**Belt-driven linear module, size 42, 600 mm stroke**

**Who needs it**
- Builders of small dispensing, scanning and light-handling machines, who want a ready-made level axis to use singly or stack into gantries.
- 400 a year. Other strokes must need no new tooling.

**Performance**
- Payload 5 kg, centred; speed 1 m/s; acceleration at least 4 m/s².
- Thrust 55 N at 1 m/s and 90 N at low speed; holds 115 N at full motor current.
- Commanded steps of 0.05 mm or finer.
- Survives running into either end at full speed and payload.

**Size and mass**
- Beam and carriage 42 mm wide.
- Overall at most 950 x 190 x 65 mm, without leads.
- Tool face at most 60 mm above the machine bed. The motor may hang up to 10 mm below the bed surface, beside the bed.
- At most 4.2 kg with motor.

**Must fit**
- Two-phase stepper with NEMA 23 face: 57 mm square, holes on 47.14 mm square, 38.1 mm pilot, 8 mm shaft 21 mm long.
- The buyer's 48 V supply and step-and-direction driver; no electronics on the module.
- Existing tools: six M5 in two rows 32 mm apart at 22.5 mm pitch, and two 4 mm pins 56 mm apart on the centre line.
- A flat bed, bolted from below at any point along the beam. Buyers also add limit switches anywhere along the stroke.

**Environment and service**
- Indoors, dry, light dust, inside a guarded machine.
- A dropped M3 screw must not reach the guide.
- The belt can be retensioned with hand keys, without unbolting the module.

**Cost**
- EUR 320 for parts and assembly, motor included.
- One-off tooling at most EUR 8,000.

---

**What the load asks of belt and motor**

The payload, carriage, belt and rotor together act like about 5.4 kg at the belt. I plan S-ramps that peak at 5 m/s², so acceleration takes 5.4 x 5 = 27 N. The 55 N at 1 m/s and the 115 N hold are therefore the harder demands on the motor. The hardest case for the structure is a lost position: 5.4 kg at 1 m/s carries 2.7 J into an end.

**Pulley size settles the cross-section**

The upper belt run pulls the carriage and the return run has to pass under the guide, so the pulley diameter sets the height between them. I take an HTD 3M belt, 10 mm wide, on 32 teeth. That gives 96 mm a turn, a 15.28 mm pitch radius and 29.8 mm between the runs.

- With 24 teeth the runs are 22.2 mm apart. Rail and ball block take 10 mm, slider foot and screw heads 6.5 mm, rail threads 6 mm, and belt teeth with their clearance 2.9 mm. That is 25.4 mm, which does not fit.
- With 40 teeth the radius is 19.1 mm, and a 1.8 N m motor holds only 94 N.

With 32 teeth the same motor holds 1.8 / 0.01528 = 118 N. A sixteenth step is 96 / 3,200 = 0.03 mm, so no gearbox is needed. A planetary gearbox would add about 40 mm to a 172 mm width and break the 190 mm limit, besides its cost.

**Motor beside the beam, with its own shaft bearings**

At 1 m/s the motor turns at 625 rpm. On 48 V that calls for a low-inductance winding: 1.6 mH per half, 6.4 mH in series. I estimate 55 N at full speed and 90 N when stepping slowly, both still to be tested. Winding loss is 2 x 2.1² x 2 = 17.6 W.

Putting the pulley on the motor shaft would save parts. But the belt is tensioned to 120 N a strand, so that neither run goes slack under 115 N. The pulley then sees up to 120 + 235 = 355 N, far more than a NEMA 23 shaft is normally allowed at its end. The pulley gets its own C45 shaft in two 698 bearings, one in the drive block and one in a cover. An Oldham coupling rated 3 N m joins it to the motor and takes up misalignment. The motor bracket is one piece with open windows for the coupling screws.

**One extrusion does most of the work**

The beam is 6063-T6, 42 x 40 mm. Its section holds the belt slot, guide room, return tunnel, screw ports, two T-slots underneath and a sensor slot on each side. One die serves every stroke, because beam, rail and belt are all cut to length. For this stroke the beam is 600 + 67 for the slider + 20 for buffers + 13 of overtravel = 700 mm.

Nuts enter the four outer slots at their open ends, through bays 9 mm long in the idler block. Windows in the beam would take away 12 to 13 mm of the lips, and a nut there would have nothing to hold on. The bays leave 1.9 mm of wall to the mouth of the return run and 1.2 mm to the dowel hole that locates the block, as in the beam. The slotted dowel hole keeps 0.95 mm and takes no side load.

The belt runs 0.9 mm below the beam's top and covers a 12 mm slot. Even with the belt against a pulley flange, the wider gap is 1.5 mm, too narrow for an M3 screw. Where the belt enters the end blocks, their mouths end 2 mm above it. Mouths 4 mm high would stop the head of an M3 cap screw, but not a headless screw carried in on the belt.

**Two ball blocks, because of the end stop**

A polyurethane buffer, 10 x 28 mm, stands 10 mm out of each end block. At about 113 N/mm it absorbs 2.7 J in 7 mm with 0.8 kN. If the payload's centre is 25 mm above the plate, it acts 47 mm above the buffer, a moment of about 37 N m. One short 9 mm ball block is rated for less than 10 N m in pitch. Two blocks 32 mm apart turn the moment into about 1.2 kN each, against a static rating of 2.55 kN. They run on one MGN9 rail in a milled seat, held by 35 M3 screws.

**Holding the belt and carrying the tool**

The milled slider lines both ball blocks up on a shoulder. Six teeth of each belt end lie in its grooves, so 235 N is about 40 N a tooth. One clamp bar closes both ends. Its heel seats metal on metal, so the belt is squeezed by 0.1 mm whatever the screw torque. The carriage plate sits on this bar and comes off without releasing the belt.

**Tension from the end face**

The idler turns on two 688 bearings on a fixed axle that slides in the idler block. Two M4 screws through the end cap pull the axle outward. From its working place it can move 5.5 mm inward for threading the belt and 3 mm outward for take-up. Turning them separately also tracks the belt.

**Processes at 400 a year**

Die-casting tools for the blocks, cover, cap and bracket would exceed the tooling limit many times over. These parts are milled from 6061-T6 and black anodised, so the corners of their pockets carry cutter radii. Slider, plate and clamp are milled from the same alloy. The pulleys are cut from toothed bar, which avoids cutting teeth piece by piece, and laser-cut flanges are swaged on. Shaft and axle are turned and ground. Rail, ball blocks, belt, coupling, motor, bearings and buffers are bought.

**Leads**

The motor has six loose leads. Four go to the buyer's driver, with the half windings in series; the two centre taps stay insulated. No cable runs to the carriage.

**Assembly and service**

1. Join rail, ball blocks and slider outside the beam, slide them in, and screw the rail down through the top slot.
2. Fit the drive block, then pulley and shaft from the left, then the cover.
3. Fit the idler block and idler, thread the belt, and add the end cap.
4. Clamp the belt, fit the plate, and tension while pushing the carriage through its stroke.
5. Fit bracket, coupling and motor. The motor-side hub is clamped last, from below.

**Check against the brief**

- Stroke: met, 600 mm with 6.5 mm spare before each buffer.
- Payload, speed and 4 m/s²: to be tested. The ramps need 27 N of an estimated 55 N.
- Thrust of 55 N and 90 N: to be tested. The estimates only equal these demands, so the maker's torque curve at 48 V must show a margin or the motor must change; a higher-inductance motor is no substitute.
- Hold of 115 N: 118 N calculated at full current, to be tested. The motor's guaranteed torque must reach 1.76 N m. A driver that halves the current at rest roughly halves the hold.
- Commanded step: met, 0.03 mm of 0.05 mm. True position between full steps is to be tested.
- End impact: to be tested; calculated block load is under half the static rating.
- Width of 42 mm: met by beam and plate.
- Overall size: met, 846 x 172 x 57 mm within 950 x 190 x 65 mm.
- Tool face: met, 51.5 mm above the bed (limit 60 mm). The motor hangs 5.5 mm below it (limit 10 mm).
- Mass: estimated 3.7 kg, to be weighed.
- Motor face, supply and tool pattern: met, with a 57 mm flange, 47.14 mm hole square and 38.1 mm bore; a 48 V motor; six M5 at 32 x 22.5 mm and two 4 mm holes 56 mm apart.
- Bolting and switches along the beam: met, the slots keep their lips all along. Bed nuts go in through the idler block before mounting.
- Dropped screw: met along the slot. At the end blocks the mouths reach 18.1 mm above the pulley axes and the belt 16.1 mm, which leaves 2 mm, too low for a 3 mm thread; this is to be tested with the belt running.
- Retensioning: met, from the end face.
- Light dust: not shown. The ball blocks have wipers, but shielded bearings must be specified and the guide's greasing worked out.
- Other strokes: met with the same tooling.
- Cost: not costed. Both the EUR 320 and the EUR 8,000 of tooling must be checked before release. The single extrusion, milled blocks, toothed bar, direct drive and open-loop motor serve it.

Three weak spots remain. The plate rests on a bar 10 mm wide, so payloads must stay centred; the offset it allows is to be worked out. Tool screws reaching more than 11.5 mm into the plate touch the beam, so the buyer must be asked how long theirs are. With no brake or encoder, the axis is for level use and cannot detect lost steps; the brief asks for a level axis without electronics.

design.py (build123d, millimetres) builds the pieces and their assembly, and ends with product, the parts list, where each made piece names the folder of its shop programs. Its other words: bodies: what moves as one, the first standing still; joins: how the copies of a body hold; joints: a tree, each at 0 in the pose drawn; holds_by: the pair that keeps a setting, or hand, or load; stops: copies that meet at the end of a range; couples: gears, screws, belts and cables; cables: drawn only; order: each copy with the way it comes from, and how far; show: about six seconds of the product at work; stands: false if it is held, hung or bolted down; mounted: what a wall, door or bench holds; set: formed after fitting; in_place: wound, tied or threaded where it sits; carries: the load of its use; yearly: how many are made in a year; spec: the ratings, loads, sizes and flows of such a product; aside: pushed off its place meanwhile; drives: what moves each axis; tools: tool points with their payload. Part 1 of 2:

FILE: design.py
"""Belt-driven linear module, size 42, 600 mm stroke, with a NEMA 23 stepper at its side."""

import math
from collections import namedtuple

from build123d import *


Bearing = namedtuple("Bearing", "bore inner_ring outer_ring outside width")  # the rings' facing diameters lie between bore and outside
Counterbore = namedtuple("Counterbore", "d depth")

# Heights in the pieces count from the pulley axes; x runs toward the motor, y along the beam.
TAP_DRILL = {3: 2.5, 4: 3.3, 5: 4.2}
CLEARANCE = {3: 3.4, 4: 4.5, 5: 5.5}
PITCH = {3: 0.5, 4: 0.7, 5: 0.8}
COUNTERBORE = {3: Counterbore(6, 3.5), 4: Counterbore(7.5, 4.5), 5: Counterbore(10, 5.5)}  # ISO 4762 heads
COUNTERSINK_M3 = 6.8  # ISO 10642
DRILL_PAST = 2  # full drill diameter beyond a thread or a reamed length
EDGE, LEAD_IN, CORNER = 0.5, 0.3, 1
FIT, K5, N7 = 0.04, 0.005, 0.014  # play of a pilot; interference in a turning inner ring and on a turning outer ring

# Dowels, ISO 2338
DOWEL_D, DOWEL_L, DOWEL_IN = 3, 8, 5
DOWEL_DRILL, DOWEL_PRESS, DOWEL_SLIP, DOWEL_SLIP_DEPTH, DOWEL_SLOT = 2.8, 2.98, 3.05, 4, 3.5

# Belt and pulleys, HTD 3M: 32 teeth give 96 mm a turn
BELT_W = 10
BELT_PITCH, BELT_BACK, BELT_TOOTH_R = 3, 1.2, 0.85
TEETH, PULLEY_D, PULLEY_W = 32, 29.8, 11
GROOVE_R, GROOVE_SINK, TIP_R = 1, 0.3, 0.3  # a groove's centre lies GROOVE_SINK under the tips
FLANGE_D, FLANGE_T, FLANGE_SEAT, FLANGE_PLAY, SWAGE = 34, 1, 24, 0.2, 0.5
HUB_END, SET_SCREW_AT, SET_SCREW_L = -14.5, -10.5, 6
PULLEY_END = PULLEY_W / 2 + FLANGE_T + 2 * SWAGE
HUB_D = FLANGE_SEAT - 2 * SWAGE
BELT_LAND = PULLEY_D / 2
BELT_TOP = BELT_LAND + BELT_BACK
LEAD = TEETH * BELT_PITCH
CENTRES = 262 * BELT_PITCH

# Beam
BEAM_L, BEAM_W = 700, 42  # cut to the stroke plus 100 for carriage, overtravel and buffers
BEAM_TOP, BEAM_BOTTOM = 17, -23
BEAM_R, SLOT_W = 4, 12
SENSOR_SLOT_Z, SENSOR_SLOT = -6, (3.4, 1.5, 5.8, 2.2)  # mouth, lip, width, depth: for DIN 562 M3 nuts
CLAMP_GROOVE_Z, CLAMP_GROOVE = -14.5, (3, 1.5)
BASE_SLOT_X, BASE_SLOT = 8.5, (4.4, 1.5, 7.4, 2.5)  # for DIN 562 M4 nuts
WALL, LIP, FLOOR, GUIDE_ROOM_W, BAY_Z = 2.5, 1.5, -5.5, 24, (0, 9)
TUNNEL_W, TUNNEL_Z, SPINE_W, SPINE_Z, DIE_R = 24, (-17.5, -8.5), 12, -12, 0.5
PORT_X, PORT_Z, PORT_SLIT, PORT_THREAD = 16, 13, 1.8, 12  # screw ports
PORT_CLEARANCE = 4.8  # ISO 273 coarse, for the scatter of the extruded ports
DOWEL_X, DOWEL_Z, BEAM_DOWEL_DEPTH = 14.6, -3, 6

# Guide, MGN9 rail and MGN9C blocks
RAIL_L, RAIL_W, RAIL_H = 695, 9, 6.5
RAIL_PITCH, RAIL_SCREWS, RAIL_HOLE, RAIL_SINK = 20, 35, 3.5, 3.5
RAIL_SEAT, RAIL_SEAT_W = -6, 9.1
RACE_Z, RACE_R = 4.3, 0.8
RUNNER_L, RUNNER_BODY_L, RUNNER_W, RUNNER_H, RUNNER_GAP = 29, 19, 20, 10, 2
RUNNER_HOLES, RUNNER_THREAD, RUNNER_SPAN = (15, 10), 3, 32  # the blocks' threads take six turns of a screw, and no more

# Carriage
PLATE_L, PLATE_W, PLATE_T, PLATE_Z = 68, 42, 10, 18.5
CHANNEL_W, CHANNEL_DEPTH = 18.5, 1
TOOL_ROWS, TOOL_PITCH, LOCATOR_D, LOCATOR_SPAN = 32, 22.5, 4, 56  # tool face: six M5, and two H7 holes for ISO 2338 pins
PLATE_SCREW_SPAN = 17
SLIDER_L, SLIDER_W, SLIDER_FOOT, NECK_W, HEAD_ROOM = 67, 25, 3.5, 14, 6  # it ends between two teeth of the belt
DATUM_H, RUNNER_BED_L, DATUM_RELIEF = 2.5, 62, 5  # the shoulder that lines the ball blocks up
CLAMP_L, CLAMP_W, CLAMP_R, HEEL_L = 65, 10, 2.5, 28
RECESS, NIP, CLAMP_SCREW_SINK = 1.5, 0.1, 0.2  # the clamp enters slider and plate by RECESS, and squeezes the belt by NIP
BELT_GAP, SEAT_TEETH, SEAT_ROOT_R = 10 * BELT_PITCH, 6, 0.75  # between the belt's ends; teeth in mesh at each end
SEAT_GROOVES = [side * (BELT_GAP / 2 + (k + 0.5) * BELT_PITCH) for side in (-1, 1) for k in range(SEAT_TEETH)]
SEAT_DEPTH = GROOVE_SINK + BELT_TOOTH_R
SLIDER_Z = RAIL_SEAT + RUNNER_H
SLIDER_BOTTOM = SLIDER_Z - DATUM_H
HEEL_Z, JAW_Z, CLAMP_TOP = BELT_LAND - RECESS, BELT_TOP - NIP, PLATE_Z + RECESS
HEEL_POCKET = (CLAMP_W + 2 * FIT, HEEL_L + 2 * FIT, CLAMP_R)
CLAMP_POCKET = (CLAMP_W + 2 * FIT, CLAMP_L + 2 * FIT, CLAMP_R)
CARRIAGE_Y = 58.5 * BELT_PITCH

# Drive block and its cover
BLOCK_H, BLOCK_NOSE, BEAM_START = 46, -24, 38
NOTCH_Y, NOTCH_DEPTH = (20, 32.5), 9
NOTCH_FLOOR, NOTCH_SEAT, NOTCH_R, NOTCH_SCREW_L = 7, 34.5, 2.2, 12
HEAD_BAY_DEPTH, HEAD_BAY_H = 3.5, 9  # takes the head while the screw is laid in from the side
PLUG_D, PLUG_L = 5, 5  # rubber plugs close the screwdriver holes flush
CHAMBER_D, CHAMBER_FLOOR, REGISTER_D = 36, 10, 16
BELT_WAY_W, BELT_WAYS = 18, ((-13, 8.2), (15, 6.2))  # middle and height; the upper mouth ends 2 above the belt, too low for an M3 thread
BELT_WAY_DEPTH = 33
COVER_T, COVER_END, COVER_LIP, COVER_RELIEF = 3, 22, 15, 1
COVER_SCREWS, COVER_DOWEL_Y, COVER_THREAD = (26, 37), -21, 6.5
SPIGOT_FLATS, SPIGOT_ROOT = 2 * PORT_Z - CLEARANCE[4], 2.5  # flats let the screwdriver past the cover's spigot
KEY_HOLE = 3.5  # lets a 2 mm key reach the pulley's set screws from below

# Buffers: polyurethane of 90 Shore A, 113 N/mm over the 25 mm that are free to bulge
# The payload at full speed, 2.7 J, stops in 7 of the 9.5 mm at hand with 0.8 kN. With its centre 25 above the plate,
# each ball block then bears 1.2 kN of its 2.55 kN static rating.
BUFFER_D, BUFFER_L, BUFFER_H, BUFFER_Z = 10, 28, 10, 6.5  # it stands BUFFER_H out of its block
BUFFER_SEAT, BUFFER_ROOM = Counterbore(9.6, BUFFER_L - BUFFER_H), Counterbore(12.5, 15)

# Drive shaft, on two 698 bearings
DRIVE_BEARING = Bearing(8, 11.5, 12, 19, 6)
END_PLAY = 0.1  # under the cover, so that it never preloads the bearings
SHAFT_D, SHAFT_SEAT_D, COLLAR_D, COLLAR_W, SHAFT_SLIP = 8, 10, 13, 2, 0.02
LEFT_SHOULDER, RIGHT_SHOULDER, SHAFT_END = -COVER_LIP, 11, 41.5
FLAT_DEPTH, FLAT_L = 0.5, 6
SHAFT_START = LEFT_SHOULDER - DRIVE_BEARING.width
JOURNAL_END = RIGHT_SHOULDER + DRIVE_BEARING.width

# Idler end
IDLER_BLOCK_L, CAP_T = 68, 10
IDLER_GRIP, CAP_SCREWS, CAP_THREAD = 30, (23, 37), 7  # the block's own screws are sunk to IDLER_GRIP from the beam
IDLER_ROOM, IDLER_ROOM_R, IDLER_ROOM_DEPTH = (18.6, 39), 6.5, 46
BASE_BAY, SENSOR_BAY, NUT_BAY_L, NUT_BAY_R = (7.6, 4), (6, 3.7), 9, 2  # width and depth; the nuts go in here, at the open ends of the beam's slots
AXLE_FLATS, AXLE_PLAY, AXLE_COUNTERSINK = 6.5, 0.1, 5.5  # flats keep the cross threads facing the cap
AXLE_WAY, AXLE_WAY_DEPTH = (39, AXLE_FLATS + AXLE_PLAY), 29.5  # the axle slides in it to tension the belt
IDLER_BEARING = Bearing(8, 10.6, 11, 16, 5)  # 688
IDLER_RIB_W, IDLER_RIB_D = 4, 14
AXLE_L, AXLE_CHAMFER, TENSION_SPAN = 33, 0.8, 25
SPACER_D, SPACER_BORE, SPACER_T = 10.4, 8.1, 1
CLIP_GROOVE_D, CLIP_D, CLIP_T, CLIP_GROOVE_W, CLIP_PLAY = 6, 12, 0.7, 0.75, 0.15  # DIN 6799
CAP_DOWEL = (12.5, -7)
CLIP_AT = IDLER_RIB_W / 2 + IDLER_BEARING.width + SPACER_T + CLIP_PLAY
BEAM_MIDDLE, BEAM_END = BEAM_START + BEAM_L / 2, BEAM_START + BEAM_L
CAP_Y = BEAM_END + IDLER_BLOCK_L

# Motor bracket; its flange is a NEMA 23 face
MOTOR_SQUARE, MOTOR_HOLES, PILOT_D, PILOT_H = 57, 47.14, 38.1, 1.6
BRACKET_L, BRACKET_WALL, FOOT_H, WEB_H, WEB_R = 51, 9.5, 44, 16, 4
FOOT_SCREWS, FOOT_DOWEL_Z, SPIGOT_L, SHAFT_HOLE = (26, 14), 18.5, 2.5, 10
KEY_BAY_W, KEY_BAY_DEPTH, KEY_BAY_R = 16, 7, 3.5  # opens the flange from below for the motor hub's clamp screw
MOTOR_X = BEAM_W / 2 + BRACKET_L
AXIS_Z = MOTOR_SQUARE / 2

# Oldham coupling
COUPLING_D, COUPLING_HUB, DISC_L = 25, 10, 18
TENON_W, TENON_H, COUPLING_ANGLE = 7, 8, -15
SLIT, CROSS_SLIT_AT, PINCH_AT = 0.8, 6.8, (8, 3, 3.4)  # the clamp screw's seat, from the hub's outer face
DISC_BORE, DISC_PLAY, COUPLING_X = 10, 0.1, 50

# Stepper motor
FRONT_CAP, STACK, REAR_CAP = 10, 55, 11
EAR_T, EAR_R, EAR_HOLE = 5, 4, 5
SCALLOP_R, SCALLOP_BEVEL, PACK = 4, 2, 2.5
MOTOR_SHAFT_L, MOTOR_FLAT_L = 21, 15
ROTOR_D, ROTOR_TEETH, AIR_GAP = 30, 50, 0.15
YOKE_D, POLES, POLE_W = 48, 8, 5
MOTOR_BEARING, END_TURN, COIL_R, COIL_W = (22, 7), 4, (17.5, 22.5), 12
TIE_AT, TIE_L, TIE_SINK = (24.5, 12), 70, 3
GROMMET_D, GROMMET_BORE, LEAD_D, LEAD_EXIT = 7, 5.2, 1.5, 70
MOTOR_L = FRONT_CAP + STACK + REAR_CAP

# Type label
LABEL, LABEL_Y = (21, 44, 0.1), 4

STROKE = 600
BACK = BEAM_START + BUFFER_H + SLIDER_L / 2 - CARRIAGE_Y
FORTH = BEAM_END - BUFFER_H - SLIDER_L / 2 - CARRIAGE_Y
OVERTRAVEL = (FORTH - BACK - STROKE) / 2

# Tensioning slide of the idler, from the floor of the axle way to the end cap
SLACKEN = CAP_Y - AXLE_WAY_DEPTH + SHAFT_D / 2 - CENTRES
TAKE_UP = CAP_Y - FLANGE_D / 2 - CENTRES
SCREW_TURN = -360 / PITCH[4]  # degrees a millimetre: clockwise tightens

UP = (Align.CENTER, Align.CENTER, Align.MIN)
DOWN = (Align.CENTER, Align.CENTER, Align.MAX)
X, Y, Z = Vector(1, 0, 0), Vector(0, 1, 0), Vector(0, 0, 1)


def corners(a, b):
    """The four corners of a centred a x b pattern, in order round it."""
    return [(-a / 2, -b / 2), (a / 2, -b / 2), (a / 2, b / 2), (-a / 2, b / 2)]


PORTS = corners(2 * PORT_X, 2 * PORT_Z)
BEAM_DOWELS = [(-DOWEL_X, DOWEL_Z), (DOWEL_X, DOWEL_Z)]
CAP_DOWELS = [(-CAP_DOWEL[0], CAP_DOWEL[1]), CAP_DOWEL]
RAIL_HOLES = [(k - (RAIL_SCREWS - 1) / 2) * RAIL_PITCH for k in range(RAIL_SCREWS)]
RUNNERS = [-RUNNER_SPAN / 2, RUNNER_SPAN / 2]
RUNNER_SCREWS = [(x, middle + y) for middle in RUNNERS for x, y in corners(*RUNNER_HOLES)]
TOOL_HOLES = [(side * TOOL_ROWS / 2, side * k * TOOL_PITCH) for side in (-1, 1) for k in (-1, 0, 1)]
PLATE_SCREWS = [-PLATE_SCREW_SPAN / 2, PLATE_SCREW_SPAN / 2]
LOCATORS = [-LOCATOR_SPAN / 2, LOCATOR_SPAN / 2]
TENSION_SCREWS = [-TENSION_SPAN / 2, TENSION_SPAN / 2]
TIES = [tuple(Vector(TIE_AT).rotate(Axis.Z, 90 * k))[:2] for k in range(4)]


def facing(way, *points):
    """A place at each point, with its z axis along way."""
    return [Plane(point, z_dir=way).location for point in points]


def lead_in(d):
    """Chamfers the mouth of a hole at each current place."""
    Cone(d / 2, d / 2 + LEAD_IN, LEAD_IN, align=DOWN, mode=Mode.SUBTRACT)


def bore(d, depth, chamfered=False):
    """A flat-bottomed hole under each current place."""
    Cylinder(d / 2, depth, align=DOWN, mode=Mode.SUBTRACT)
    if chamfered:
        lead_in(d)


def tapped_hole(size, depth):
    bore(TAP_DRILL[size], depth + DRILL_PAST)
    bore(size, depth)


def dowel_hole(tight):
    d, depth = (DOWEL_PRESS, DOWEL_IN) if tight else (DOWEL_SLIP, DOWEL_SLIP_DEPTH)
    bore(DOWEL_DRILL, depth + DRILL_PAST)
    bore(d, depth, chamfered=True)


def counterbored_hole(size, depth):
    bore(CLEARANCE[size], depth)
    bore(*COUNTERBORE[size])


def buffer_hole():
    bore(*BUFFER_SEAT)
    bore(*BUFFER_ROOM, chamfered=True)


def half_section(points):
    """The (radius, z) outline of a round piece, ready to revolve about z."""
    with BuildSketch(Plane.XZ) as section:
        with BuildLine():
            Polyline(*points, close=True)
        make_face()
    return section.sketch


def end_edges(part, axis):
    """The outlines of the two faces that end a part along an axis."""
    ends = part.faces().filter_by(axis).sort_by(axis)
    return ends[0].outer_wire().edges() + ends[-1].outer_wire().edges()


def mouths(face):
    """The edges of all openings in a face."""
    return [edge for wire in face.inner_wires() for edge in wire.edges()]


def t_slot(mouth, lip, width, depth):
    """A T-slot that opens on the x axis and reaches in along +y."""
    with BuildSketch() as slot:
        Rectangle(mouth, 2 * lip)
        with Locations((0, lip + depth / 2)):
            Rectangle(width, depth)
    return slot.sketch


def beam_section():
    """The extrusion: guide room under the belt slot, return tunnel, screw ports and T-slots."""
    low = (Align.CENTER, Align.MIN)
    with BuildSketch() as section:
        with Locations((0, BEAM_BOTTOM)):
            Rectangle(BEAM_W, BEAM_TOP - BEAM_BOTTOM, align=low)
        fillet(section.vertices().group_by(Axis.Y)[-1], BEAM_R)
        fillet(section.vertices().group_by(Axis.Y)[0], CORNER)
        smooth = [Vector(v) for v in section.vertices()]
        for width, (z0, z1) in ((SLOT_W, (FLOOR, BEAM_TOP)), (GUIDE_ROOM_W, (FLOOR, BEAM_TOP - LIP)),
                                (BEAM_W - 2 * WALL, BAY_Z), (TUNNEL_W, TUNNEL_Z)):
            with Locations((0, z0)):
                Rectangle(width, z1 - z0, align=low, mode=Mode.SUBTRACT)
        with Locations((0, SPINE_Z)):
            Rectangle(SPINE_W, FLOOR - SPINE_Z, align=low)
        for side in (-1, 1):
            with Locations((side * BASE_SLOT_X, BEAM_BOTTOM)):
                add(t_slot(*BASE_SLOT), mode=Mode.SUBTRACT)
            with Locations(Location((side * BEAM_W / 2, SENSOR_SLOT_Z), side * 90)):
                add(t_slot(*SENSOR_SLOT), mode=Mode.SUBTRACT)
            with Locations((side * BEAM_W / 2, CLAMP_GROOVE_Z)):
                Rectangle(2 * CLAMP_GROOVE[1], CLAMP_GROOVE[0], mode=Mode.SUBTRACT)
        fillet([v for v in section.vertices() if Vector(v) not in smooth], DIE_R)
        with Locations(*PORTS):
            Circle(TAP_DRILL[4] / 2, mode=Mode.SUBTRACT)
        for x, z in PORTS:  # the upper ports open downward, the lower ones into the tunnel
            with Locations(Location((x, z), 180 if z > 0 else math.copysign(90, x))):
                Rectangle(PORT_SLIT, 2 * WALL, align=low, mode=Mode.SUBTRACT)
    return section.sketch


def make_beam():
    with BuildPart() as beam:
        extrude(Plane.XZ * beam_section(), BEAM_L / 2, both=True)
        with Locations((0, 0, RAIL_SEAT)):  # milled rail seat
            Box(RAIL_SEAT_W, BEAM_L, FLOOR - RAIL_SEAT, align=UP, mode=Mode.SUBTRACT)
        with Locations(*[(0, y, RAIL_SEAT) for y in RAIL_HOLES]):
            bore(3, RAIL_SEAT - SPINE_Z)
        for end in (-1, 1):
            with Locations(*facing(end * Y, *[(x, end * BEAM_L / 2, z) for x, z in PORTS])):
                bore(4, PORT_THREAD)
            with Locations(*facing(end * Y, *[(x, end * BEAM_L / 2, z) for x, z in BEAM_DOWELS])):
                bore(DOWEL_PRESS, BEAM_DOWEL_DEPTH, chamfered=True)
    return beam.part


def belt_ways(y):
    """The openings for both strands in an end block's face."""
    with BuildSketch(Plane.XZ.offset(-y)) as ways:
        for z, height in BELT_WAYS:
            with Locations((0, z)):
                SlotOverall(BELT_WAY_W, height)
    return ways.sketch


def dowel_slot(y):
    """Draws an end block's second dowel hole out, so that the pins' spacing can't bind."""
    with BuildSketch(Plane.XZ.offset(-y)) as slot:
        with Locations(BEAM_DOWELS[1]):
            SlotOverall(DOWEL_SLOT, DOWEL_SLIP)
    return slot.sketch


def make_drive_block():
    """Origin on the drive shaft's axis, in the belt's middle plane."""
    length = BEAM_START - BLOCK_NOSE
    with BuildPart() as block:
        with BuildSketch(Plane.YZ):
            with Locations((BLOCK_NOSE + length / 2, 0)):
                RectangleRounded(length, BLOCK_H, CORNER)
        extrude(amount=BEAM_W / 2, both=True)
        chamfer(end_edges(block.part, Axis.X), EDGE)
        # Corner notches, each with a sunk seat for a screw's head and a bay opposite it
        with BuildSketch(Plane.YZ.offset(-BEAM_W / 2), Plane.YZ.offset(BEAM_W / 2 - NOTCH_DEPTH)):
            with Locations((NOTCH_Y[0], NOTCH_FLOOR)):
                RectangleRounded(NOTCH_Y[1] - NOTCH_Y[0], BLOCK_H / 2, NOTCH_R, align=Align.MIN)
                RectangleRounded(NOTCH_SEAT - NOTCH_Y[0], 2 * (PORT_Z - NOTCH_FLOOR), NOTCH_R, align=Align.MIN)
            with Locations((NOTCH_Y[0], PORT_Z)):
                RectangleRounded(2 * HEAD_BAY_DEPTH, HEAD_BAY_H, NOTCH_R)
            mirror(about=Plane.XZ)
        extrude(amount=NOTCH_DEPTH, dir=X, mode=Mode.SUBTRACT)
        # Pulley chamber, bearing seat and the bracket's register, bored in line
        with Locations(*facing(-X, (-BEAM_W / 2, 0, 0))):
            bore(CHAMBER_D, BEAM_W / 2 + CHAMBER_FLOOR, chamfered=True)
        with Locations(*facing(-X, (CHAMBER_FLOOR, 0, 0))):
            bore(DRIVE_BEARING.outside, JOURNAL_END - CHAMBER_FLOOR, chamfered=True)
        with Locations(*facing(X, (BEAM_W / 2, 0, 0))):
            bore(REGISTER_D, BEAM_W / 2, chamfered=True)
        extrude(belt_ways(BEAM_START), BELT_WAY_DEPTH, dir=-Y, mode=Mode.SUBTRACT)
        # The screw holes run on through the nose as screwdriver holes
        with Locations(*facing(Y, *[(x, BEAM_START, z) for x, z in PORTS])):
            bore(PORT_CLEARANCE, BEAM_START - NOTCH_SEAT)
            bore(CLEARANCE[4], length)
        with Locations(*facing(Y, *[(x, BEAM_START, z) for x, z in BEAM_DOWELS])):
            dowel_hole(tight=False)
        extrude(dowel_slot(BEAM_START), DOWEL_SLIP_DEPTH, dir=-Y, mode=Mode.SUBTRACT)
        with Locations(*facing(Y, (0, BEAM_START, BUFFER_Z))):
            buffer_hole()
        with Locations(*facing(-Z, (SET_SCREW_AT, 0, -BLOCK_H / 2))):
            bore(KEY_HOLE, BLOCK_H / 2)
        with Locations(*facing(-X, *[(-BEAM_W / 2, y, z) for y, z in corners(*COVER_SCREWS)])):
            tapped_hole(3, COVER_THREAD)
        with Locations(*facing(X, *[(BEAM_W / 2, y, z) for y, z in corners(*FOOT_SCREWS)])):
            bore(4, BEAM_W / 2 - CHAMBER_FLOOR)
        with Locations(*facing(-X, (-BEAM_W / 2, COVER_DOWEL_Y, 0)), *facing(X, (BEAM_W / 2, 0, FOOT_DOWEL_Z))):
            dowel_hole(tight=True)
    return block.part


def make_bearing_cover():
    """Its joint face is z = 0; the spigot with the bearing seat stands on it."""
    spigot = BEAM_W / 2 - COVER_LIP
    with BuildPart() as cover:
        with BuildSketch():
            with Locations((0, (BLOCK_NOSE + COVER_END) / 2)):
                RectangleRounded(BLOCK_H, COVER_END - BLOCK_NOSE, CORNER)
        extrude(amount=-COVER_T)
        chamfer(end_edges(cover.part, Axis.Z), EDGE)
        Cylinder((CHAMBER_D - FIT) / 2, spigot, align=UP)
        chamfer(cover.edges().group_by(Axis.Z)[-1], EDGE)
        with Locations(*[(side * (SPIGOT_FLATS + CHAMBER_D) / 2, 0, SPIGOT_ROOT) for side in (-1, 1)]):
            Box(CHAMBER_D, CHAMBER_D, spigot, align=UP, mode=Mode.SUBTRACT)
        with Locations((0, 0, spigot)):
            bore(DRIVE_BEARING.outside, DRIVE_BEARING.width + END_PLAY, chamfered=True)
            bore(REGISTER_D, DRIVE_BEARING.width + COVER_RELIEF)
        with Locations(*facing(-Z, *[(x, y, -COVER_T) for y, x in corners(*COVER_SCREWS)])):
            CounterSinkHole(CLEARANCE[3] / 2, COUNTERSINK_M3 / 2, COVER_T, 90)
        with Locations((0, COVER_DOWEL_Y, 0)):
            bore(DOWEL_SLIP, COVER_T, chamfered=True)
    return cover.part


def make_motor_bracket():
    """Along x from the foot's face: foot, two webs, motor flange."""
    with BuildPart() as bracket:
        with BuildSketch(Plane.YZ):
            RectangleRounded(MOTOR_SQUARE, FOOT_H, CORNER)
        extrude(amount=BRACKET_L / 2)
        with BuildSketch(Plane.YZ.offset(BRACKET_L / 2)):
            RectangleRounded(MOTOR_SQUARE, MOTOR_SQUARE, CORNER)
        extrude(amount=BRACKET_L / 2)
        chamfer(end_edges(bracket.part, Axis.X), EDGE)
        with BuildSketch(Plane.XZ):  # windows above and below the coupling
            with Locations(*[(BRACKET_L / 2, side * (WEB_H + MOTOR_SQUARE) / 2) for side in (-1, 1)]):
                RectangleRounded(BRACKET_L - 2 * BRACKET_WALL, MOTOR_SQUARE, WEB_R)
        extrude(amount=MOTOR_SQUARE, both=True, mode=Mode.SUBTRACT)
        with BuildSketch():
            with Locations((BRACKET_L - BRACKET_WALL, 0)):
                RectangleRounded(2 * KEY_BAY_DEPTH, KEY_BAY_W, KEY_BAY_R)
        extrude(amount=-MOTOR_SQUARE / 2, mode=Mode.SUBTRACT)
        with BuildSketch(Plane.YZ):
            Circle((REGISTER_D - FIT) / 2)
        extrude(amount=-SPIGOT_L)
        chamfer(bracket.edges().group_by(Axis.X)[0], EDGE)
        with Locations(*facing(X, (BRACKET_L, 0, 0))):
            bore(PILOT_D, BRACKET_L - BRACKET_WALL, chamfered=True)
            bore(SHAFT_HOLE, BRACKET_L + SPIGOT_L)
        with Locations(*facing(X, *[(BRACKET_L, y, z) for y, z in corners(MOTOR_HOLES, MOTOR_HOLES)])):
            bore(4, BRACKET_WALL)
        with Locations(*facing(X, *[(BRACKET_WALL, y, z) for y, z in corners(*FOOT_SCREWS)])):
            counterbored_hole(4, BRACKET_WALL)
        with Locations(*facing(-X, (0, 0, FOOT_DOWEL_Z))):
            dowel_hole(tight=False)
    return bracket.part


def make_idler_block():
    """Along y from the face that meets the beam."""
    far = Plane.XZ.offset(-IDLER_BLOCK_L)
    with BuildPart() as block:
        with BuildSketch(Plane.XZ):
            RectangleRounded(BEAM_W, BLOCK_H, CORNER)
        extrude(amount=IDLER_BLOCK_L, dir=Y)
        chamfer(end_edges(block.part, Axis.Y), LEAD_IN)
        with BuildSketch(far):
            RectangleRounded(*IDLER_ROOM, IDLER_ROOM_R)
        extrude(amount=IDLER_ROOM_DEPTH, mode=Mode.SUBTRACT)
        with BuildSketch(far):
            SlotOverall(*AXLE_WAY)
        extrude(amount=AXLE_WAY_DEPTH, mode=Mode.SUBTRACT)
        chamfer(mouths(block.faces().sort_by(Axis.Y)[-1]), LEAD_IN)
        extrude(belt_ways(0), IDLER_BLOCK_L - IDLER_ROOM_DEPTH + EDGE, dir=Y, mode=Mode.SUBTRACT)
        with Locations(*facing(Y, *[(x, IDLER_BLOCK_L, z) for x, z in PORTS])):
            bore(PORT_CLEARANCE, IDLER_BLOCK_L)
            bore(COUNTERBORE[4].d, IDLER_BLOCK_L - IDLER_GRIP, chamfered=True)
        with Locations(*facing(Y, *[(x, IDLER_BLOCK_L, z) for x, z in corners(*CAP_SCREWS)])):
            tapped_hole(3, CAP_THREAD)
        with Locations(*facing(-Y, *[(x, 0, z) for x, z in BEAM_DOWELS])):
            dowel_hole(tight=False)
        extrude(dowel_slot(0), DOWEL_SLIP_DEPTH, dir=Y, mode=Mode.SUBTRACT)
        with Locations(*facing(Y, *[(x, IDLER_BLOCK_L, z) for x, z in CAP_DOWELS])):
            dowel_hole(tight=True)
        with Locations(*facing(-Y, (0, 0, BUFFER_Z))):
            buffer_hole()
        with BuildSketch(Plane.XY.offset(BEAM_BOTTOM)):  # bays for the mounting nuts
            with Locations((-BASE_SLOT_X, 0), (BASE_SLOT_X, 0)):
                RectangleRounded(BASE_BAY[0], 2 * NUT_BAY_L, NUT_BAY_R)
        extrude(amount=BASE_BAY[1], mode=Mode.SUBTRACT)
        with BuildSketch(Plane.YZ.offset(-BEAM_W / 2), Plane.YZ.offset(BEAM_W / 2 - SENSOR_BAY[1])):  # bays for the sensor nuts
            with Locations((0, SENSOR_SLOT_Z)):
                RectangleRounded(2 * NUT_BAY_L, SENSOR_BAY[0], NUT_BAY_R)
        extrude(amount=SENSOR_BAY[1], dir=X, mode=Mode.SUBTRACT)
    return block.part


def make_end_cap():
    """Closes the idler block and carries the heads of the tension screws."""
    with BuildPart() as cap:
        with BuildSketch(Plane.XZ):
            RectangleRounded(BEAM_W, BLOCK_H, CORNER)
        extrude(amount=CAP_T, dir=Y)
        chamfer(end_edges(cap.part, Axis.Y), LEAD_IN)
        with Locations(*facing(Y, *[(x, CAP_T, z) for x, z in corners(*CAP_SCREWS)])):
            counterbored_hole(3, CAP_T)
        with Locations(*facing(Y, *[(x, CAP_T, 0) for x in TENSION_SCREWS])):
            counterbored_hole(4, CAP_T)
        with Locations(*facing(-Y, *[(x, 0, z) for x, z in CAP_DOWELS])):
            dowel_hole(tight=False)
    return cap.part


def make_slider():
    """A foot on the ball blocks, and a neck with a toothed seat for each end of the belt and a pocket for the clamp between them."""
    with BuildPart() as groove:  # fits a tooth at flanks, tip and both ends
        with BuildSketch():
            SlotCenterToCenter(BELT_W, 2 * BELT_TOOTH_R)
        extrude(amount=-SEAT_DEPTH)
        fillet(groove.edges().group_by(Axis.Z)[0], SEAT_ROOT_R)
    with BuildPart() as slider:
        with Locations((0, 0, SLIDER_BOTTOM)):
            Box(SLIDER_W, SLIDER_L, DATUM_H + SLIDER_FOOT, align=UP)
            Box(NECK_W, SLIDER_L, BELT_LAND - SLIDER_BOTTOM, align=UP)
        # Bed for the ball blocks: a datum shoulder on the left, open on the right; its end walls meet the buffers
        with BuildSketch(Plane.XY.offset(SLIDER_BOTTOM)):
            with Locations((-RUNNER_W / 2, 0)):
                Rectangle(SLIDER_W, RUNNER_BED_L, align=(Align.MIN, Align.CENTER))
            with GridLocations(0, RUNNER_BED_L - DATUM_RELIEF, 1, 2):
                Rectangle(SLIDER_W, DATUM_RELIEF)
        extrude(amount=DATUM_H, mode=Mode.SUBTRACT)
        with BuildSketch(Plane.XY.offset(HEEL_Z)):
            RectangleRounded(*HEEL_POCKET)
        extrude(amount=RECESS, mode=Mode.SUBTRACT)
        chamfer(mouths(slider.faces().sort_by(Axis.Z)[-1]), LEAD_IN)
        with Locations(*[(0, y, BELT_LAND) for y in SEAT_GROOVES]):
            add(groove.part, mode=Mode.SUBTRACT)
        with Locations(*[(x, y, BELT_LAND) for x, y in RUNNER_SCREWS]):
            bore(CLEARANCE[3], BELT_LAND - SLIDER_Z)
            bore(HEAD_ROOM, BELT_LAND - SLIDER_Z - SLIDER_FOOT)
        with Locations(*[(0, y, HEEL_Z) for y in PLATE_SCREWS]):
            bore(5, HEEL_Z - SLIDER_Z)
        with Locations((0, 0, HEEL_Z)):
            bore(3, HEEL_Z - SLIDER_Z)
    return slider.part


def make_carriage_plate():
    with BuildPart() as plate:
        Box(PLATE_W, PLATE_L, PLATE_T, align=UP)
        chamfer(end_edges(plate.part, Axis.Z), LEAD_IN)
        with Locations((0, 0, PLATE_T)):
            Box(CHANNEL_W, PLATE_L, CHANNEL_DEPTH, align=DOWN, mode=Mode.SUBTRACT)
        with BuildSketch():  # seat on the belt clamp
            RectangleRounded(*CLAMP_POCKET)
        extrude(amount=RECESS, mode=Mode.SUBTRACT)
        chamfer(mouths(plate.faces().sort_by(Axis.Z)[0]), LEAD_IN)
        with Locations(*[(x, y, PLATE_T) for x, y in TOOL_HOLES]):
            bore(5, PLATE_T, chamfered=True)
        with Locations(*[(0, y, PLATE_T - CHANNEL_DEPTH) for y in PLATE_SCREWS]):
            counterbored_hole(5, PLATE_T)
        with Locations(*[(0, y, PLATE_T - CHANNEL_DEPTH) for y in LOCATORS]):
            bore(LOCATOR_D, PLATE_T, chamfered=True)
    return plate.part


def make_belt_clamp():
    """A bar that carries the plate. Its heel is screwed down in the slider, metal on metal, so that each jaw shuts a belt end in its seat at a fixed gap."""
    with BuildPart() as clamp:
        for length, z in ((HEEL_L, HEEL_Z), (CLAMP_L, JAW_Z)):
            with BuildSketch(Plane.XY.offset(z)):
                RectangleRounded(CLAMP_W, length, CLAMP_R)
            extrude(amount=CLAMP_TOP - z)
        chamfer(end_edges(clamp.part, Axis.Z), LEAD_IN)
        with Locations(*[(0, y, CLAMP_TOP) for y in PLATE_SCREWS]):
            Hole(CLEARANCE[5] / 2)
        with Locations((0, 0, CLAMP_TOP)):
            CounterSinkHole(CLEARANCE[3] / 2, COUNTERSINK_M3 / 2 + CLAMP_SCREW_SINK, CLAMP_TOP - HEEL_Z, 90)
    return clamp.part


def pulley_section():
    """The toothed bar that both pulleys are cut from."""
    with BuildSketch() as groove:  # a round root that flares into the rounded tips
        with Locations((-GROOVE_SINK, 0)):
            Circle(GROOVE_R)
            Rectangle(GROOVE_R, 2 * (GROOVE_R + TIP_R), align=(Align.MIN, Align.CENTER))
            with Locations((0, GROOVE_R + TIP_R), (0, -GROOVE_R - TIP_R)):
                Circle(TIP_R, mode=Mode.SUBTRACT)
    with BuildSketch() as section:
        Circle(BELT_LAND)
        with PolarLocations(BELT_LAND, TEETH):
            add(groove.sketch, mode=Mode.SUBTRACT)
    return section.sketch


def flange_seat(side, swaged):
    """(radius, z) points from the teeth outward over one flange's seat, with its rim swaged over or still upright."""
    r, z = FLANGE_SEAT / 2, PULLEY_W / 2 + FLANGE_T
    rim = [(r, z), (r + SWAGE, z), (r + SWAGE, z + SWAGE), (r - SWAGE, z + SWAGE)] if swaged else [(r, PULLEY_END)]
    return [(radius, side * height) for radius, height in [*rim, (HUB_D / 2, PULLEY_END)]]


def make_drive_pulley(swaged=True):
    with BuildPart() as pulley:
        extrude(pulley_section(), PULLEY_W / 2, both=True)
        revolve(half_section([(0, HUB_END), (HUB_D / 2 - EDGE, HUB_END), (HUB_D / 2, HUB_END + EDGE),
                              *flange_seat(-1, swaged)[::-1], *flange_seat(1, swaged), (0, PULLEY_END)]), Axis.Z)
        with Locations(*facing(Z, (0, 0, PULLEY_END)), *facing(-Z, (0, 0, HUB_END))):
            bore(SHAFT_SEAT_D, PULLEY_END - HUB_END, chamfered=True)
        for way in (X, Y):
            with Locations(*facing(way, way * HUB_D / 2 + Z * SET_SCREW_AT)):
                bore(4, HUB_D / 2)
    return pulley.part


def make_idler_pulley(swaged=True):
    with BuildPart() as pulley:
        extrude(pulley_section(), PULLEY_W / 2, both=True)
        revolve(half_section([(0, -PULLEY_END), *flange_seat(-1, swaged)[::-1], *flange_seat(1, swaged), (0, PULLEY_END)]), Axis.Z)
        Hole(IDLER_RIB_D / 2)
        with Locations(*facing(Z, (0, 0, PULLEY_END)), *facing(-Z, (0, 0, -PULLEY_END))):
            bore(IDLER_BEARING.outside - N7, PULLEY_END - IDLER_RIB_W / 2, chamfered=True)
    return pulley.part


def ring(outside, inside, width):
    with BuildPart() as part:
        with BuildSketch():
            Circle(outside / 2)
            Circle(inside / 2, mode=Mode.SUBTRACT)
        extrude(amount=width)
    return part.part


def make_pulley_flange():
    return ring(FLANGE_D, FLANGE_SEAT + FLANGE_PLAY, FLANGE_T)


def make_spacer():
    return ring(SPACER_D, SPACER_BORE, SPACER_T)


def make_distance_sleeve():
    return ring(SPACER_D, SPACER_BORE, IDLER_RIB_W)  # between the idler's inner rings


def shaft_outline():
    """(radius, z) points of the drive shaft: from the left end up to the collar, and from the coupling end up to it."""
    journal, seat, stub = (SHAFT_D + K5) / 2, (SHAFT_SEAT_D - SHAFT_SLIP) / 2, (SHAFT_D - SHAFT_SLIP) / 2
    left = [(journal - EDGE, SHAFT_START), (journal, SHAFT_START + EDGE), (journal, LEFT_SHOULDER), (seat - LEAD_IN, LEFT_SHOULDER),
            (seat, LEFT_SHOULDER + LEAD_IN), (seat, PULLEY_END), (COLLAR_D / 2, PULLEY_END)]
    right = [(stub - EDGE, SHAFT_END), (stub, SHAFT_END - EDGE), (stub, JOURNAL_END + EDGE), (journal, JOURNAL_END), (journal, RIGHT_SHOULDER),
             (SHAFT_SEAT_D / 2, RIGHT_SHOULDER), (SHAFT_SEAT_D / 2, PULLEY_END + COLLAR_W), (COLLAR_D / 2, PULLEY_END + COLLAR_W)]
    return left, right


def make_drive_shaft():
    left, right = shaft_outline()
    with BuildPart() as shaft:
        revolve(half_section([(0, SHAFT_START), *left, *right[::-1], (0, SHAFT_END)]), Axis.Z)
        with Locations((SHAFT_SEAT_D / 2, 0, SET_SCREW_AT)):  # flat for the set screw
            Box(2 * FLAT_DEPTH, SHAFT_SEAT_D, FLAT_L, mode=Mode.SUBTRACT)
    return shaft.part


def make_idler_axle():
    with BuildPart() as axle:
        Cylinder((SHAFT_D - SHAFT_SLIP) / 2, AXLE_L)
        chamfer(end_edges(axle.part, Axis.Z), AXLE_CHAMFER)
        with BuildSketch(Plane.XY.offset(CLIP_AT), Plane.XY.offset(-CLIP_AT - CLIP_GROOVE_W)):
            Circle(SHAFT_D)
            Circle(CLIP_GROOVE_D / 2, mode=Mode.SUBTRACT)
        extrude(amount=CLIP_GROOVE_W, mode=Mode.SUBTRACT)
        with Locations(*[(x, 0, z) for x, z in corners(AXLE_FLATS + SHAFT_D, AXLE_L)]):  # the flats run out into the grooves
            Box(SHAFT_D, SHAFT_D, AXLE_L - 2 * CLIP_AT - CLIP_GROOVE_W, mode=Mode.SUBTRACT)
        for way in (-Y, Y):
            with Locations(*facing(way, *[way * SHAFT_D / 2 + Z * z for z in TENSION_SCREWS])):
                CounterSinkHole(4 / 2, AXLE_COUNTERSINK / 2, SHAFT_D, 90)
    return axle.part


# Bought parts


def make_belt():
    """Cut from the roll and laid round both pulleys; the slider holds its two ends and closes the loop."""
    r = BELT_LAND - GROOVE_SINK
    straight = [(k * BELT_PITCH, side * r) for side in (-1, 1) for k in range(1, CENTRES // BELT_PITCH)]
    with BuildPart() as belt:
        with BuildSketch(Plane.YZ):
            with Locations((CENTRES / 2, 0)):
                SlotCenterToCenter(CENTRES, 2 * BELT_TOP)
                SlotCenterToCenter(CENTRES, 2 * BELT_LAND, mode=Mode.SUBTRACT)
            wrapped = [Vector(y, 0) + Vector(0, way * r).rotate(Axis.Z, k * 360 / TEETH)
                       for y, way in ((0, 1), (CENTRES, -1)) for k in range(TEETH // 2 + 1)]
            with Locations(*straight, *wrapped):
                Circle(BELT_TOOTH_R)
            with Locations((CARRIAGE_Y, BELT_LAND)):
                Rectangle(BELT_GAP, BELT_W, mode=Mode.SUBTRACT)
        extrude(amount=BELT_W / 2, both=True)
    return belt.part


def rail_section(play=0.0):
    with BuildSketch(Plane.XZ) as section:
        Rectangle(RAIL_W + 2 * play, RAIL_H + play, align=(Align.CENTER, Align.MIN))
        chamfer(section.vertices(), LEAD_IN)
        with Locations((-RAIL_W / 2, RACE_Z), (RAIL_W / 2, RACE_Z)):
            Circle(RACE_R - play, mode=Mode.SUBTRACT)
    return section.sketch


def make_rail():
    with BuildPart() as rail:
        extrude(rail_section(), RAIL_L / 2, both=True)
        with BuildSketch() as plan:  # bevelled ends lead the ball blocks on
            Rectangle(RAIL_W, RAIL_L)
            chamfer(plan.vertices(), CORNER)
        extrude(amount=RAIL_H, mode=Mode.INTERSECT)
        with Locations(*[(0, y, RAIL_H) for y in RAIL_HOLES]):
            CounterBoreHole(RAIL_HOLE / 2, HEAD_ROOM / 2, RAIL_SINK)
    return rail.part


def make_ball_block():
    with BuildPart() as block:
        with Locations((0, 0, RUNNER_GAP)):
            Box(RUNNER_W, RUNNER_BODY_L, RUNNER_H - RUNNER_GAP, align=UP)
            Box(RUNNER_W - EDGE, RUNNER_L, RUNNER_H - RUNNER_GAP - EDGE, align=UP)  # return caps and wipers
        extrude(rail_section(play=0.02), RUNNER_L, both=True, mode=Mode.SUBTRACT)
        with Locations(*[(x, y, RUNNER_H) for x, y in corners(*RUNNER_HOLES)]):
            bore(3, RUNNER_THREAD)
    return block.part


def make_inner_ring(bearing):
    return ring(bearing.inner_ring, bearing.bore, bearing.width)


def make_outer_ring(bearing):
    with BuildPart() as outer:
        add(ring(bearing.outside, bearing.outer_ring, bearing.width))
        chamfer(end_edges(outer.part, Axis.Z), LEAD_IN)
    return outer.part


def make_coupling_hub():
    """From its outer face along z; the tenon lies along y."""
    x, y, z = PINCH_AT
    with BuildPart() as hub:
        Cylinder(COUPLING_D / 2, COUPLING_HUB, align=UP)
        chamfer(hub.edges().group_by(Axis.Z)[0], EDGE)
        with BuildSketch(Plane.XY.offset(COUPLING_HUB)):
            Circle(COUPLING_D / 2)
            Rectangle(TENON_W, COUPLING_D, mode=Mode.INTERSECT)
        extrude(amount=TENON_H)
        chamfer(hub.edges().group_by(Axis.Z)[-1].filter_by(Axis.Y), EDGE)
        with Locations(*facing(-Z, (0, 0, 0))):
            bore(SHAFT_D, COUPLING_HUB + TENON_H, chamfered=True)
        Box(COUPLING_D, SLIT, CROSS_SLIT_AT, align=(Align.MIN, Align.CENTER, Align.MIN), mode=Mode.SUBTRACT)
        with Locations((0, 0, CROSS_SLIT_AT)):
            Box(COUPLING_D, COUPLING_D, SLIT, align=(Align.MIN, Align.CENTER, Align.MIN), mode=Mode.SUBTRACT)
        with Locations(*facing(Y, (x, COUPLING_D / 2, z))):
            bore(HEAD_ROOM, COUPLING_D / 2 - y)
            bore(CLEARANCE[3], COUPLING_D / 2)
            bore(3, COUPLING_D)
    return hub.part


def make_coupling_disc():
    with BuildPart() as disc:
        Cylinder(COUPLING_D / 2, DISC_L)
        Hole(DISC_BORE / 2)
        with Locations((0, 0, -DISC_L / 2)):
            Box(TENON_W, COUPLING_D, TENON_H, align=UP, mode=Mode.SUBTRACT)
        with Locations((0, 0, DISC_L / 2)):
            Box(COUPLING_D, TENON_W, TENON_H, align=DOWN, mode=Mode.SUBTRACT)
    return disc.part


def motor_outline(inset=0.0):
    """The motor's square, scalloped at the corners to pass the mounting screws."""
    side = MOTOR_SQUARE - 2 * inset
    with BuildSketch() as outline:
        Rectangle(side, side)
        with Locations(*corners(MOTOR_HOLES + 2 * SCALLOP_R, MOTOR_HOLES + 2 * SCALLOP_R)):
            RectangleRounded(4 * SCALLOP_R + 2 * inset, 4 * SCALLOP_R + 2 * inset, SCALLOP_R + inset, mode=Mode.SUBTRACT)
        chamfer(outline.vertices().group_by(lambda v: round(max(abs(v.X), abs(v.Y)), 2))[-1], SCALLOP_BEVEL)
    return outline.sketch


def make_motor_front_cap():
    """The motor's pieces share one origin: the middle of the mounting face, with the body along +z."""
    with BuildPart() as cap:
        with BuildSketch():
            RectangleRounded(MOTOR_SQUARE, MOTOR_SQUARE, EAR_R)
        extrude(amount=EAR_T)
        extrude(motor_outline(), FRONT_CAP)
        Cylinder((PILOT_D - FIT) / 2, PILOT_H, align=DOWN)
        chamfer(cap.edges().group_by(Axis.Z)[0], LEAD_IN)
        with Locations(*corners(MOTOR_HOLES, MOTOR_HOLES)):
            Hole(EAR_HOLE / 2)
        Hole(SHAFT_HOLE / 2)
        with Locations((0, 0, FRONT_CAP)):
            bore(YOKE_D, END_TURN + 1)
            bore(MOTOR_BEARING[0], FRONT_CAP)
            with Locations(*TIES):
                bore(3, FRONT_CAP - 2)
    return cap.part


def make_motor_stator():
    bore_r = ROTOR_D / 2 + AIR_GAP
    with BuildPart() as stator:
        extrude(Pos(0, 0, FRONT_CAP) * motor_outline(inset=0.3), STACK)
        with BuildSketch(*[Plane.XY.offset(FRONT_CAP + k * PACK + 0.2) for k in range(round(STACK / PACK))]):
            add(motor_outline(inset=0.15))  # laminations, in packs of five
        extrude(amount=PACK - 0.4)
        with BuildSketch(Plane.XY.offset(FRONT_CAP)):  # winding slots between the poles
            Circle(YOKE_D / 2)
            Circle(bore_r + 2, mode=Mode.SUBTRACT)
            with PolarLocations(YOKE_D / 2, POLES):
                Rectangle(YOKE_D / 2, POLE_W, mode=Mode.SUBTRACT)
            with PolarLocations(bore_r, POLES, 180 / POLES):
                Rectangle(POLE_W, 2)
            Circle(bore_r)
            with Locations(*TIES):
                Circle(CLEARANCE[3] / 2)
        extrude(amount=STACK, mode=Mode.SUBTRACT)
    return stator.part


def make_motor_winding():
    """A coil on each pole, joined at the rear by the ring that the leads are soldered to."""
    with BuildPart() as coil:
        with BuildSketch(Plane.YZ.offset(COIL_R[0])):
            with Locations((0, FRONT_CAP + STACK / 2)):
                RectangleRounded(COIL_W, STACK + 2 * END_TURN, END_TURN)
                Rectangle(POLE_W, STACK, mode=Mode.SUBTRACT)
        extrude(amount=COIL_R[1] - COIL_R[0])
    with BuildPart() as winding:
        with Locations((0, 0, FRONT_CAP + STACK + END_TURN - EDGE)):
            add(ring(2 * COIL_R[1], 2 * COIL_R[0] + 1, 3.5))
        with PolarLocations(0, POLES):
            add(coil.part)
    return winding.part


def make_motor_rear_cap():
    joint = FRONT_CAP + STACK
    with BuildPart() as cap:
        extrude(Pos(0, 0, joint) * motor_outline(), REAR_CAP)
        chamfer(cap.edges().group_by(Axis.Z)[-1], EDGE)
        with BuildSketch(Plane.XY.offset(joint)):
            Circle(YOKE_D / 2)
            Circle(MOTOR_BEARING[0] / 2 + WALL, mode=Mode.SUBTRACT)
            Circle(MOTOR_BEARING[0] / 2)
        extrude(amount=MOTOR_BEARING[1] + 1, mode=Mode.SUBTRACT)
        with Locations(*[(x, y, MOTOR_L) for x, y in TIES]):
            bore(CLEARANCE[3], REAR_CAP)
            bore(HEAD_ROOM, TIE_SINK)
        with Locations(*facing(-Y, (0, -MOTOR_SQUARE / 2, LEAD_EXIT))):
            bore(GROMMET_D, (MOTOR_SQUARE - YOKE_D) / 2 + 1)
    return cap.part


def make_motor_rotor():
    middle, cup, magnet = FRONT_CAP + STACK / 2, 24, 4
    with BuildPart() as rotor:
        with Locations((0, 0, -MOTOR_SHAFT_L)):
            Cylinder(SHAFT_D / 2, MOTOR_SHAFT_L + FRONT_CAP + STACK + MOTOR_BEARING[1], align=UP)
        chamfer(end_edges(rotor.part, Axis.Z), EDGE)
        with Locations((SHAFT_D / 2, 0, -MOTOR_SHAFT_L)):
            Box(2 * FLAT_DEPTH, SHAFT_D, MOTOR_FLAT_L, align=UP, mode=Mode.SUBTRACT)
        with Locations((0, 0, MOTOR_BEARING[1])):
            Cylinder(SHAFT_SEAT_D / 2, FRONT_CAP + STACK + 1 - MOTOR_BEARING[1], align=UP)
        with Locations((0, 0, middle)):
            Cylinder(ROTOR_D / 2 - 2, magnet)
        for z, turn in ((middle - magnet / 2 - cup, 0), (middle + magnet / 2, 180 / ROTOR_TEETH)):
            with BuildSketch(Plane.XY.offset(z)):
                Circle(ROTOR_D / 2)
                with PolarLocations(ROTOR_D / 2, ROTOR_TEETH, turn):
                    Rectangle(2, 1, mode=Mode.SUBTRACT)
            extrude(amount=cup)
    return rotor.part


def make_motor_bearing():
    return ring(MOTOR_BEARING[0], SHAFT_D, MOTOR_BEARING[1])


def make_motor_grommet():
    with BuildPart() as grommet:
        Cylinder(GROMMET_D / 2, (MOTOR_SQUARE - YOKE_D) / 2, align=DOWN)
        Cylinder(GROMMET_D / 2 + EDGE, 1, align=UP)
        Hole(GROMMET_BORE / 2)
    return grommet.part


def make_buffer():
    """Origin in the end block's face."""
    with BuildPart() as buffer:
        with Locations((0, 0, BUFFER_H)):
            Cylinder(BUFFER_D / 2, BUFFER_L, align=DOWN)
        chamfer(end_edges(buffer.part, Axis.Z), EDGE)
    return buffer.part


def make_blanking_plug():
    with BuildPart() as plug:
        Cylinder(PLUG_D / 2, PLUG_L, align=DOWN)
        chamfer(plug.edges().group_by(Axis.Z)[0], EDGE)
    return plug.part


def make_label():
    with BuildPart() as label:
        with BuildSketch():
            RectangleRounded(*LABEL[:2], CORNER)
        extrude(amount=LABEL[2])
    return label.part


def hexagon(across, z):
    with BuildSketch(Plane.XY.offset(z)) as socket:
        RegularPolygon(across / 2, 6, major_radius=False)
    return socket.sketch


def make_cap_screw(size, length):
    """ISO 4762."""
    head, key = {3: (5.5, 2.5), 4: (7, 3), 5: (8.5, 4)}[size]
    with BuildPart() as screw:
        Cylinder(head / 2, size, align=UP)
        Cylinder(size / 2, length, align=DOWN)
        chamfer(end_edges(screw.part, Axis.Z), size / 10)
        extrude(hexagon(key, size), -0.55 * size, mode=Mode.SUBTRACT)
    return screw.part


def make_countersunk_screw(length):
    """ISO 10642 M3."""
    with BuildPart() as screw:
        revolve(half_section([(0, 0), (3.36, 0), (1.5, -1.86), (1.5, 0.3 - length), (1.2, -length), (0, -length)]), Axis.Z)
        extrude(hexagon(2, 0), -1.3, mode=Mode.SUBTRACT)
    return screw.part


def make_set_screw(length):
    """ISO 4026 M4."""
    with BuildPart() as screw:
        Cylinder(2, length, align=DOWN)
        chamfer(screw.edges().group_by(Axis.Z)[0], EDGE)
        extrude(hexagon(2, 0), -2, mode=Mode.SUBTRACT)
    return screw.part


def make_dowel():
    with BuildPart() as dowel:
        Cylinder(DOWEL_D / 2, DOWEL_L, align=UP)
        chamfer(end_edges(dowel.part, Axis.Z), LEAD_IN)
    return dowel.part


def make_e_clip():
    with BuildPart() as clip:
        add(ring(CLIP_D, CLIP_GROOVE_D, CLIP_T))
        Box(CLIP_D, 5.2, CLIP_T, align=(Align.MIN, Align.CENTER, Align.MIN), mode=Mode.SUBTRACT)
    return clip.part


def at(x, y, z, way=Z):
    """A place in the product, z counted from the pulley axes; the piece's own z points along way."""
    return Pos(x, y, AXIS_Z + z) if way == Z else facing(way, (x, y, AXIS_Z + z))[0]


def on_axis(x, y=0, turn=0, flip=False):
    """A place on a pulley axis for a round piece, its own z toward the motor (away from it, if flipped)."""
    return Pos(x, y, AXIS_Z) * Rot(0, 90, 0) * Rot(0, 0, turn) * Rot(180 * flip, 0, 0)

if __name__ == "__main__":
    SIDE = BEAM_W / 2
    CAP_FACE = CAP_Y + CAP_T
    HUB_REACH = DISC_L / 2 + DISC_PLAY + COUPLING_HUB
    motor = on_axis(MOTOR_X)
    hubs = [on_axis(COUPLING_X - HUB_REACH, turn=180 + COUPLING_ANGLE), on_axis(COUPLING_X + HUB_REACH, turn=90 + COUPLING_ANGLE, flip=True)]
    drive_bearings = [on_axis(SHAFT_START), on_axis(RIGHT_SHOULDER)]
    idler_bearings = [on_axis(side * IDLER_RIB_W / 2, CENTRES, flip=side < 0) for side in (-1, 1)]
    dowels = [*[at(x, BEAM_START + DOWEL_IN, z, -Y) for x, z in BEAM_DOWELS], *[at(x, BEAM_END - DOWEL_IN, z, Y) for x, z in BEAM_DOWELS],
              *[at(x, CAP_Y - DOWEL_IN, z, Y) for x, z in CAP_DOWELS], at(DOWEL_IN - SIDE, COVER_DOWEL_Y, 0, -X), at(SIDE - DOWEL_IN, 0, FOOT_DOWEL_Z, X)]
    m3x8, m4x12, set_screw, dowel = make_cap_screw(3, 8), make_cap_screw(4, 12), make_set_screw(SET_SCREW_L), make_dowel()

    assembly = Compound(children=[
        at(0, BEAM_MIDDLE, 0) * make_beam(),  # Beam-1
        at(0, BEAM_MIDDLE, RAIL_SEAT) * make_rail(),  # Rail-1
        *[at(0, BEAM_MIDDLE + y, RAIL_SEAT + RAIL_H - RAIL_SINK) * m3x8 for y in RAIL_HOLES],  # Rail screw
        *[place * dowel for place in dowels],  # Dowel
        at(0, 0, 0) * make_drive_block(),  # Drive block-1
        *[at(x, NOTCH_SEAT, z, -Y) * make_cap_screw(4, NOTCH_SCREW_L) for x, z in PORTS],  # Drive block screw
        *[at(x, BLOCK_NOSE, z, -Y) * make_blanking_plug() for x, z in PORTS],  # Blanking plug
        at(0, LABEL_Y, BLOCK_H / 2) * make_label(),  # Label-1
        on_axis(-SIDE) * make_bearing_cover(),  # Bearing cover-1
        *[at(-SIDE - COVER_T, y, z, -X) * make_countersunk_screw(8) for y, z in corners(*COVER_SCREWS)],  # Cover screw
        on_axis(0) * make_drive_shaft(),  # Drive shaft-1
        on_axis(0) * make_drive_pulley(),  # Drive pulley-1
        at(SET_SCREW_AT, 0, FLAT_DEPTH - SHAFT_SEAT_D / 2 - SET_SCREW_L, -Z) * set_screw,  # Pulley set screw-1
        at(SET_SCREW_AT, (SHAFT_SEAT_D - SHAFT_SLIP) / 2 + SET_SCREW_L, 0, Y) * set_screw,  # Pulley set screw-2
        *[on_axis(side * PULLEY_W / 2, y, flip=side < 0) * make_pulley_flange() for y in (0, CENTRES) for side in (-1, 1)],  # Pulley flange
        *[place * make_inner_ring(DRIVE_BEARING) for place in drive_bearings],  # Drive bearing inner ring
        *[place * make_outer_ring(DRIVE_BEARING) for place in drive_bearings],  # Drive bearing outer ring
        at(0, BEAM_END, 0) * make_idler_block(),  # Idler block-1
        at(0, CAP_Y, 0) * make_end_cap(),  # End cap-1
        *[at(x, BEAM_END + IDLER_GRIP, z, Y) * make_cap_screw(4, 40) for x, z in PORTS],  # Idler block screw
        *[at(x, CAP_FACE - COUNTERBORE[3].depth, z, Y) * make_cap_screw(3, 12) for x, z in corners(*CAP_SCREWS)],  # End cap screw
        *[at(x, CAP_FACE - COUNTERBORE[4].depth, 0, Y) * make_cap_screw(4, 30) for x in TENSION_SCREWS],  # Tension screw
        on_axis(0, CENTRES) * make_idler_axle(),  # Idler axle-1
        on_axis(0, CENTRES) * make_idler_pulley(),  # Idler pulley-1
        *[place * make_inner_ring(IDLER_BEARING) for place in idler_bearings],  # Idler bearing inner ring
        *[place * make_outer_ring(IDLER_BEARING) for place in idler_bearings],  # Idler bearing outer ring
        on_axis(-IDLER_RIB_W / 2, CENTRES) * make_distance_sleeve(),  # Distance sleeve-1
        *[place * Pos(0, 0, IDLER_BEARING.width) * make_spacer() for place in idler_bearings],  # Spacer
        *[on_axis(side * CLIP_AT, CENTRES, flip=side < 0) * make_e_clip() for side in (-1, 1)],  # E-clip
        at(0, BEAM_START, BUFFER_Z, Y) * make_buffer(),  # Buffer-1
        at(0, BEAM_END, BUFFER_Z, -Y) * make_buffer(),  # Buffer-2
        at(0, 0, 0) * make_belt(),  # Belt-1
        *[at(0, CARRIAGE_Y + y, RAIL_SEAT) * make_ball_block() for y in RUNNERS],  # Ball block
        at(0, CARRIAGE_Y, 0) * make_slider(),  # Slider-1
        *[at(x, CARRIAGE_Y + y, SLIDER_Z + SLIDER_FOOT) * make_cap_screw(3, 6) for x, y in RUNNER_SCREWS],  # Slider screw
        at(0, CARRIAGE_Y, 0) * make_belt_clamp(),  # Belt clamp-1
        at(0, CARRIAGE_Y, PLATE_Z) * make_carriage_plate(),  # Carriage plate-1
        *[at(0, CARRIAGE_Y + y, PLATE_Z + PLATE_T - CHANNEL_DEPTH - COUNTERBORE[5].depth) * make_cap_screw(5, 16) for y in PLATE_SCREWS],  # Plate screw
        at(0, CARRIAGE_Y, CLAMP_TOP - CLAMP_SCREW_SINK) * make_countersunk_screw(12),  # Clamp screw-1
        at(SIDE, 0, 0) * make_motor_bracket(),  # Motor bracket-1
        *[at(SIDE + BRACKET_WALL - COUNTERBORE[4].depth, y, z, X) * m4x12 for y, z in corners(*FOOT_SCREWS)],  # Bracket screw
        *[place * make_coupling_hub() for place in hubs],  # Coupling hub
        *[place * facing(Y, PINCH_AT)[0] * make_cap_screw(3, 10) for place in hubs],  # Coupling screw
        on_axis(COUPLING_X, turn=COUPLING_ANGLE) * make_coupling_disc(),  # Coupling disc-1
        motor * make_motor_front_cap(),  # Motor front cap-1
        motor * make_motor_stator(),  # Motor stator-1
        motor * make_motor_winding(),  # Motor winding-1
        motor * make_motor_rear_cap(),  # Motor rear cap-1
        motor * make_motor_rotor(),  # Motor rotor-1
        *[motor * Pos(0, 0, z) * make_motor_bearing() for z in (0, FRONT_CAP + STACK + 1)],  # Motor bearing
        *[motor * Pos(x, y, MOTOR_L - TIE_SINK) * make_cap_screw(3, TIE_L) for x, y in TIES],  # Motor tie screw
        at(MOTOR_X + LEAD_EXIT, -MOTOR_SQUARE / 2, 0, -Y) * make_motor_grommet(),  # Motor grommet-1
        *[at(MOTOR_X + EAR_T, y, z, X) * m4x12 for y, z in corners(MOTOR_HOLES, MOTOR_HOLES)],  # Motor screw
    ])


def copies(name, last, first=1):
    return [f"{name}-{k}" for k in range(first, last + 1)]


def put(names, way, travel):
    return {"put": names, "from": list(way), "travel": travel}


def bearing(end, k):
    return [f"{end} bearing inner ring-{k}", f"{end} bearing outer ring-{k}"]


# The motor has the low-inductance winding, 1.6 mH a half, which keeps the rated force up to full speed when wired in series
MOTOR = "NEMA 23 hybrid stepper motor 57 x 76, 1.8 deg, six leads, bipolar series 1.8 N m at 2.1 A, 2 ohm and 6.4 mH (7.7 at most) a phase, 24 to 48 V"
MOTOR_PARTS = ["Motor front cap-1", "Motor stator-1", "Motor winding-1", "Motor rear cap-1", "Motor rotor-1", "Motor grommet-1",
               *copies("Motor bearing", 2), *copies("Motor tie screw", 4)]
SLIDER_PARTS = ["Slider-1", *copies("Ball block", 2), *copies("Slider screw", 8)]
UNDER_SLIDER = [f"Rail screw-{k}" for k, y in enumerate(RAIL_HOLES, 1) if abs(BEAM_MIDDLE + y - CARRIAGE_Y) < (SLIDER_L + HEAD_ROOM) / 2]
BLACK = {"material": "aluminium 6061-T6", "finish": "black anodised"}
BRIGHT = {"material": "aluminium 6061-T6", "finish": "aluminium"}
STEEL = {"material": "steel C45", "finish": "blackened steel"}
TOOL_POINT = [0, CARRIAGE_Y, AXIS_Z + PLATE_Z + PLATE_T]

# The six leads leave the grommet as a bundle, lie in one loose turn beside the motor, and end free
LEAD_TURN = [(146, -39, 27), (156, -44, 25), (168, -45, 22), (182, -41, 20), (199, -31, 18), (210, -16, 19), (205, -3, 22), (191, -4, 22), (179, -11, 17)]
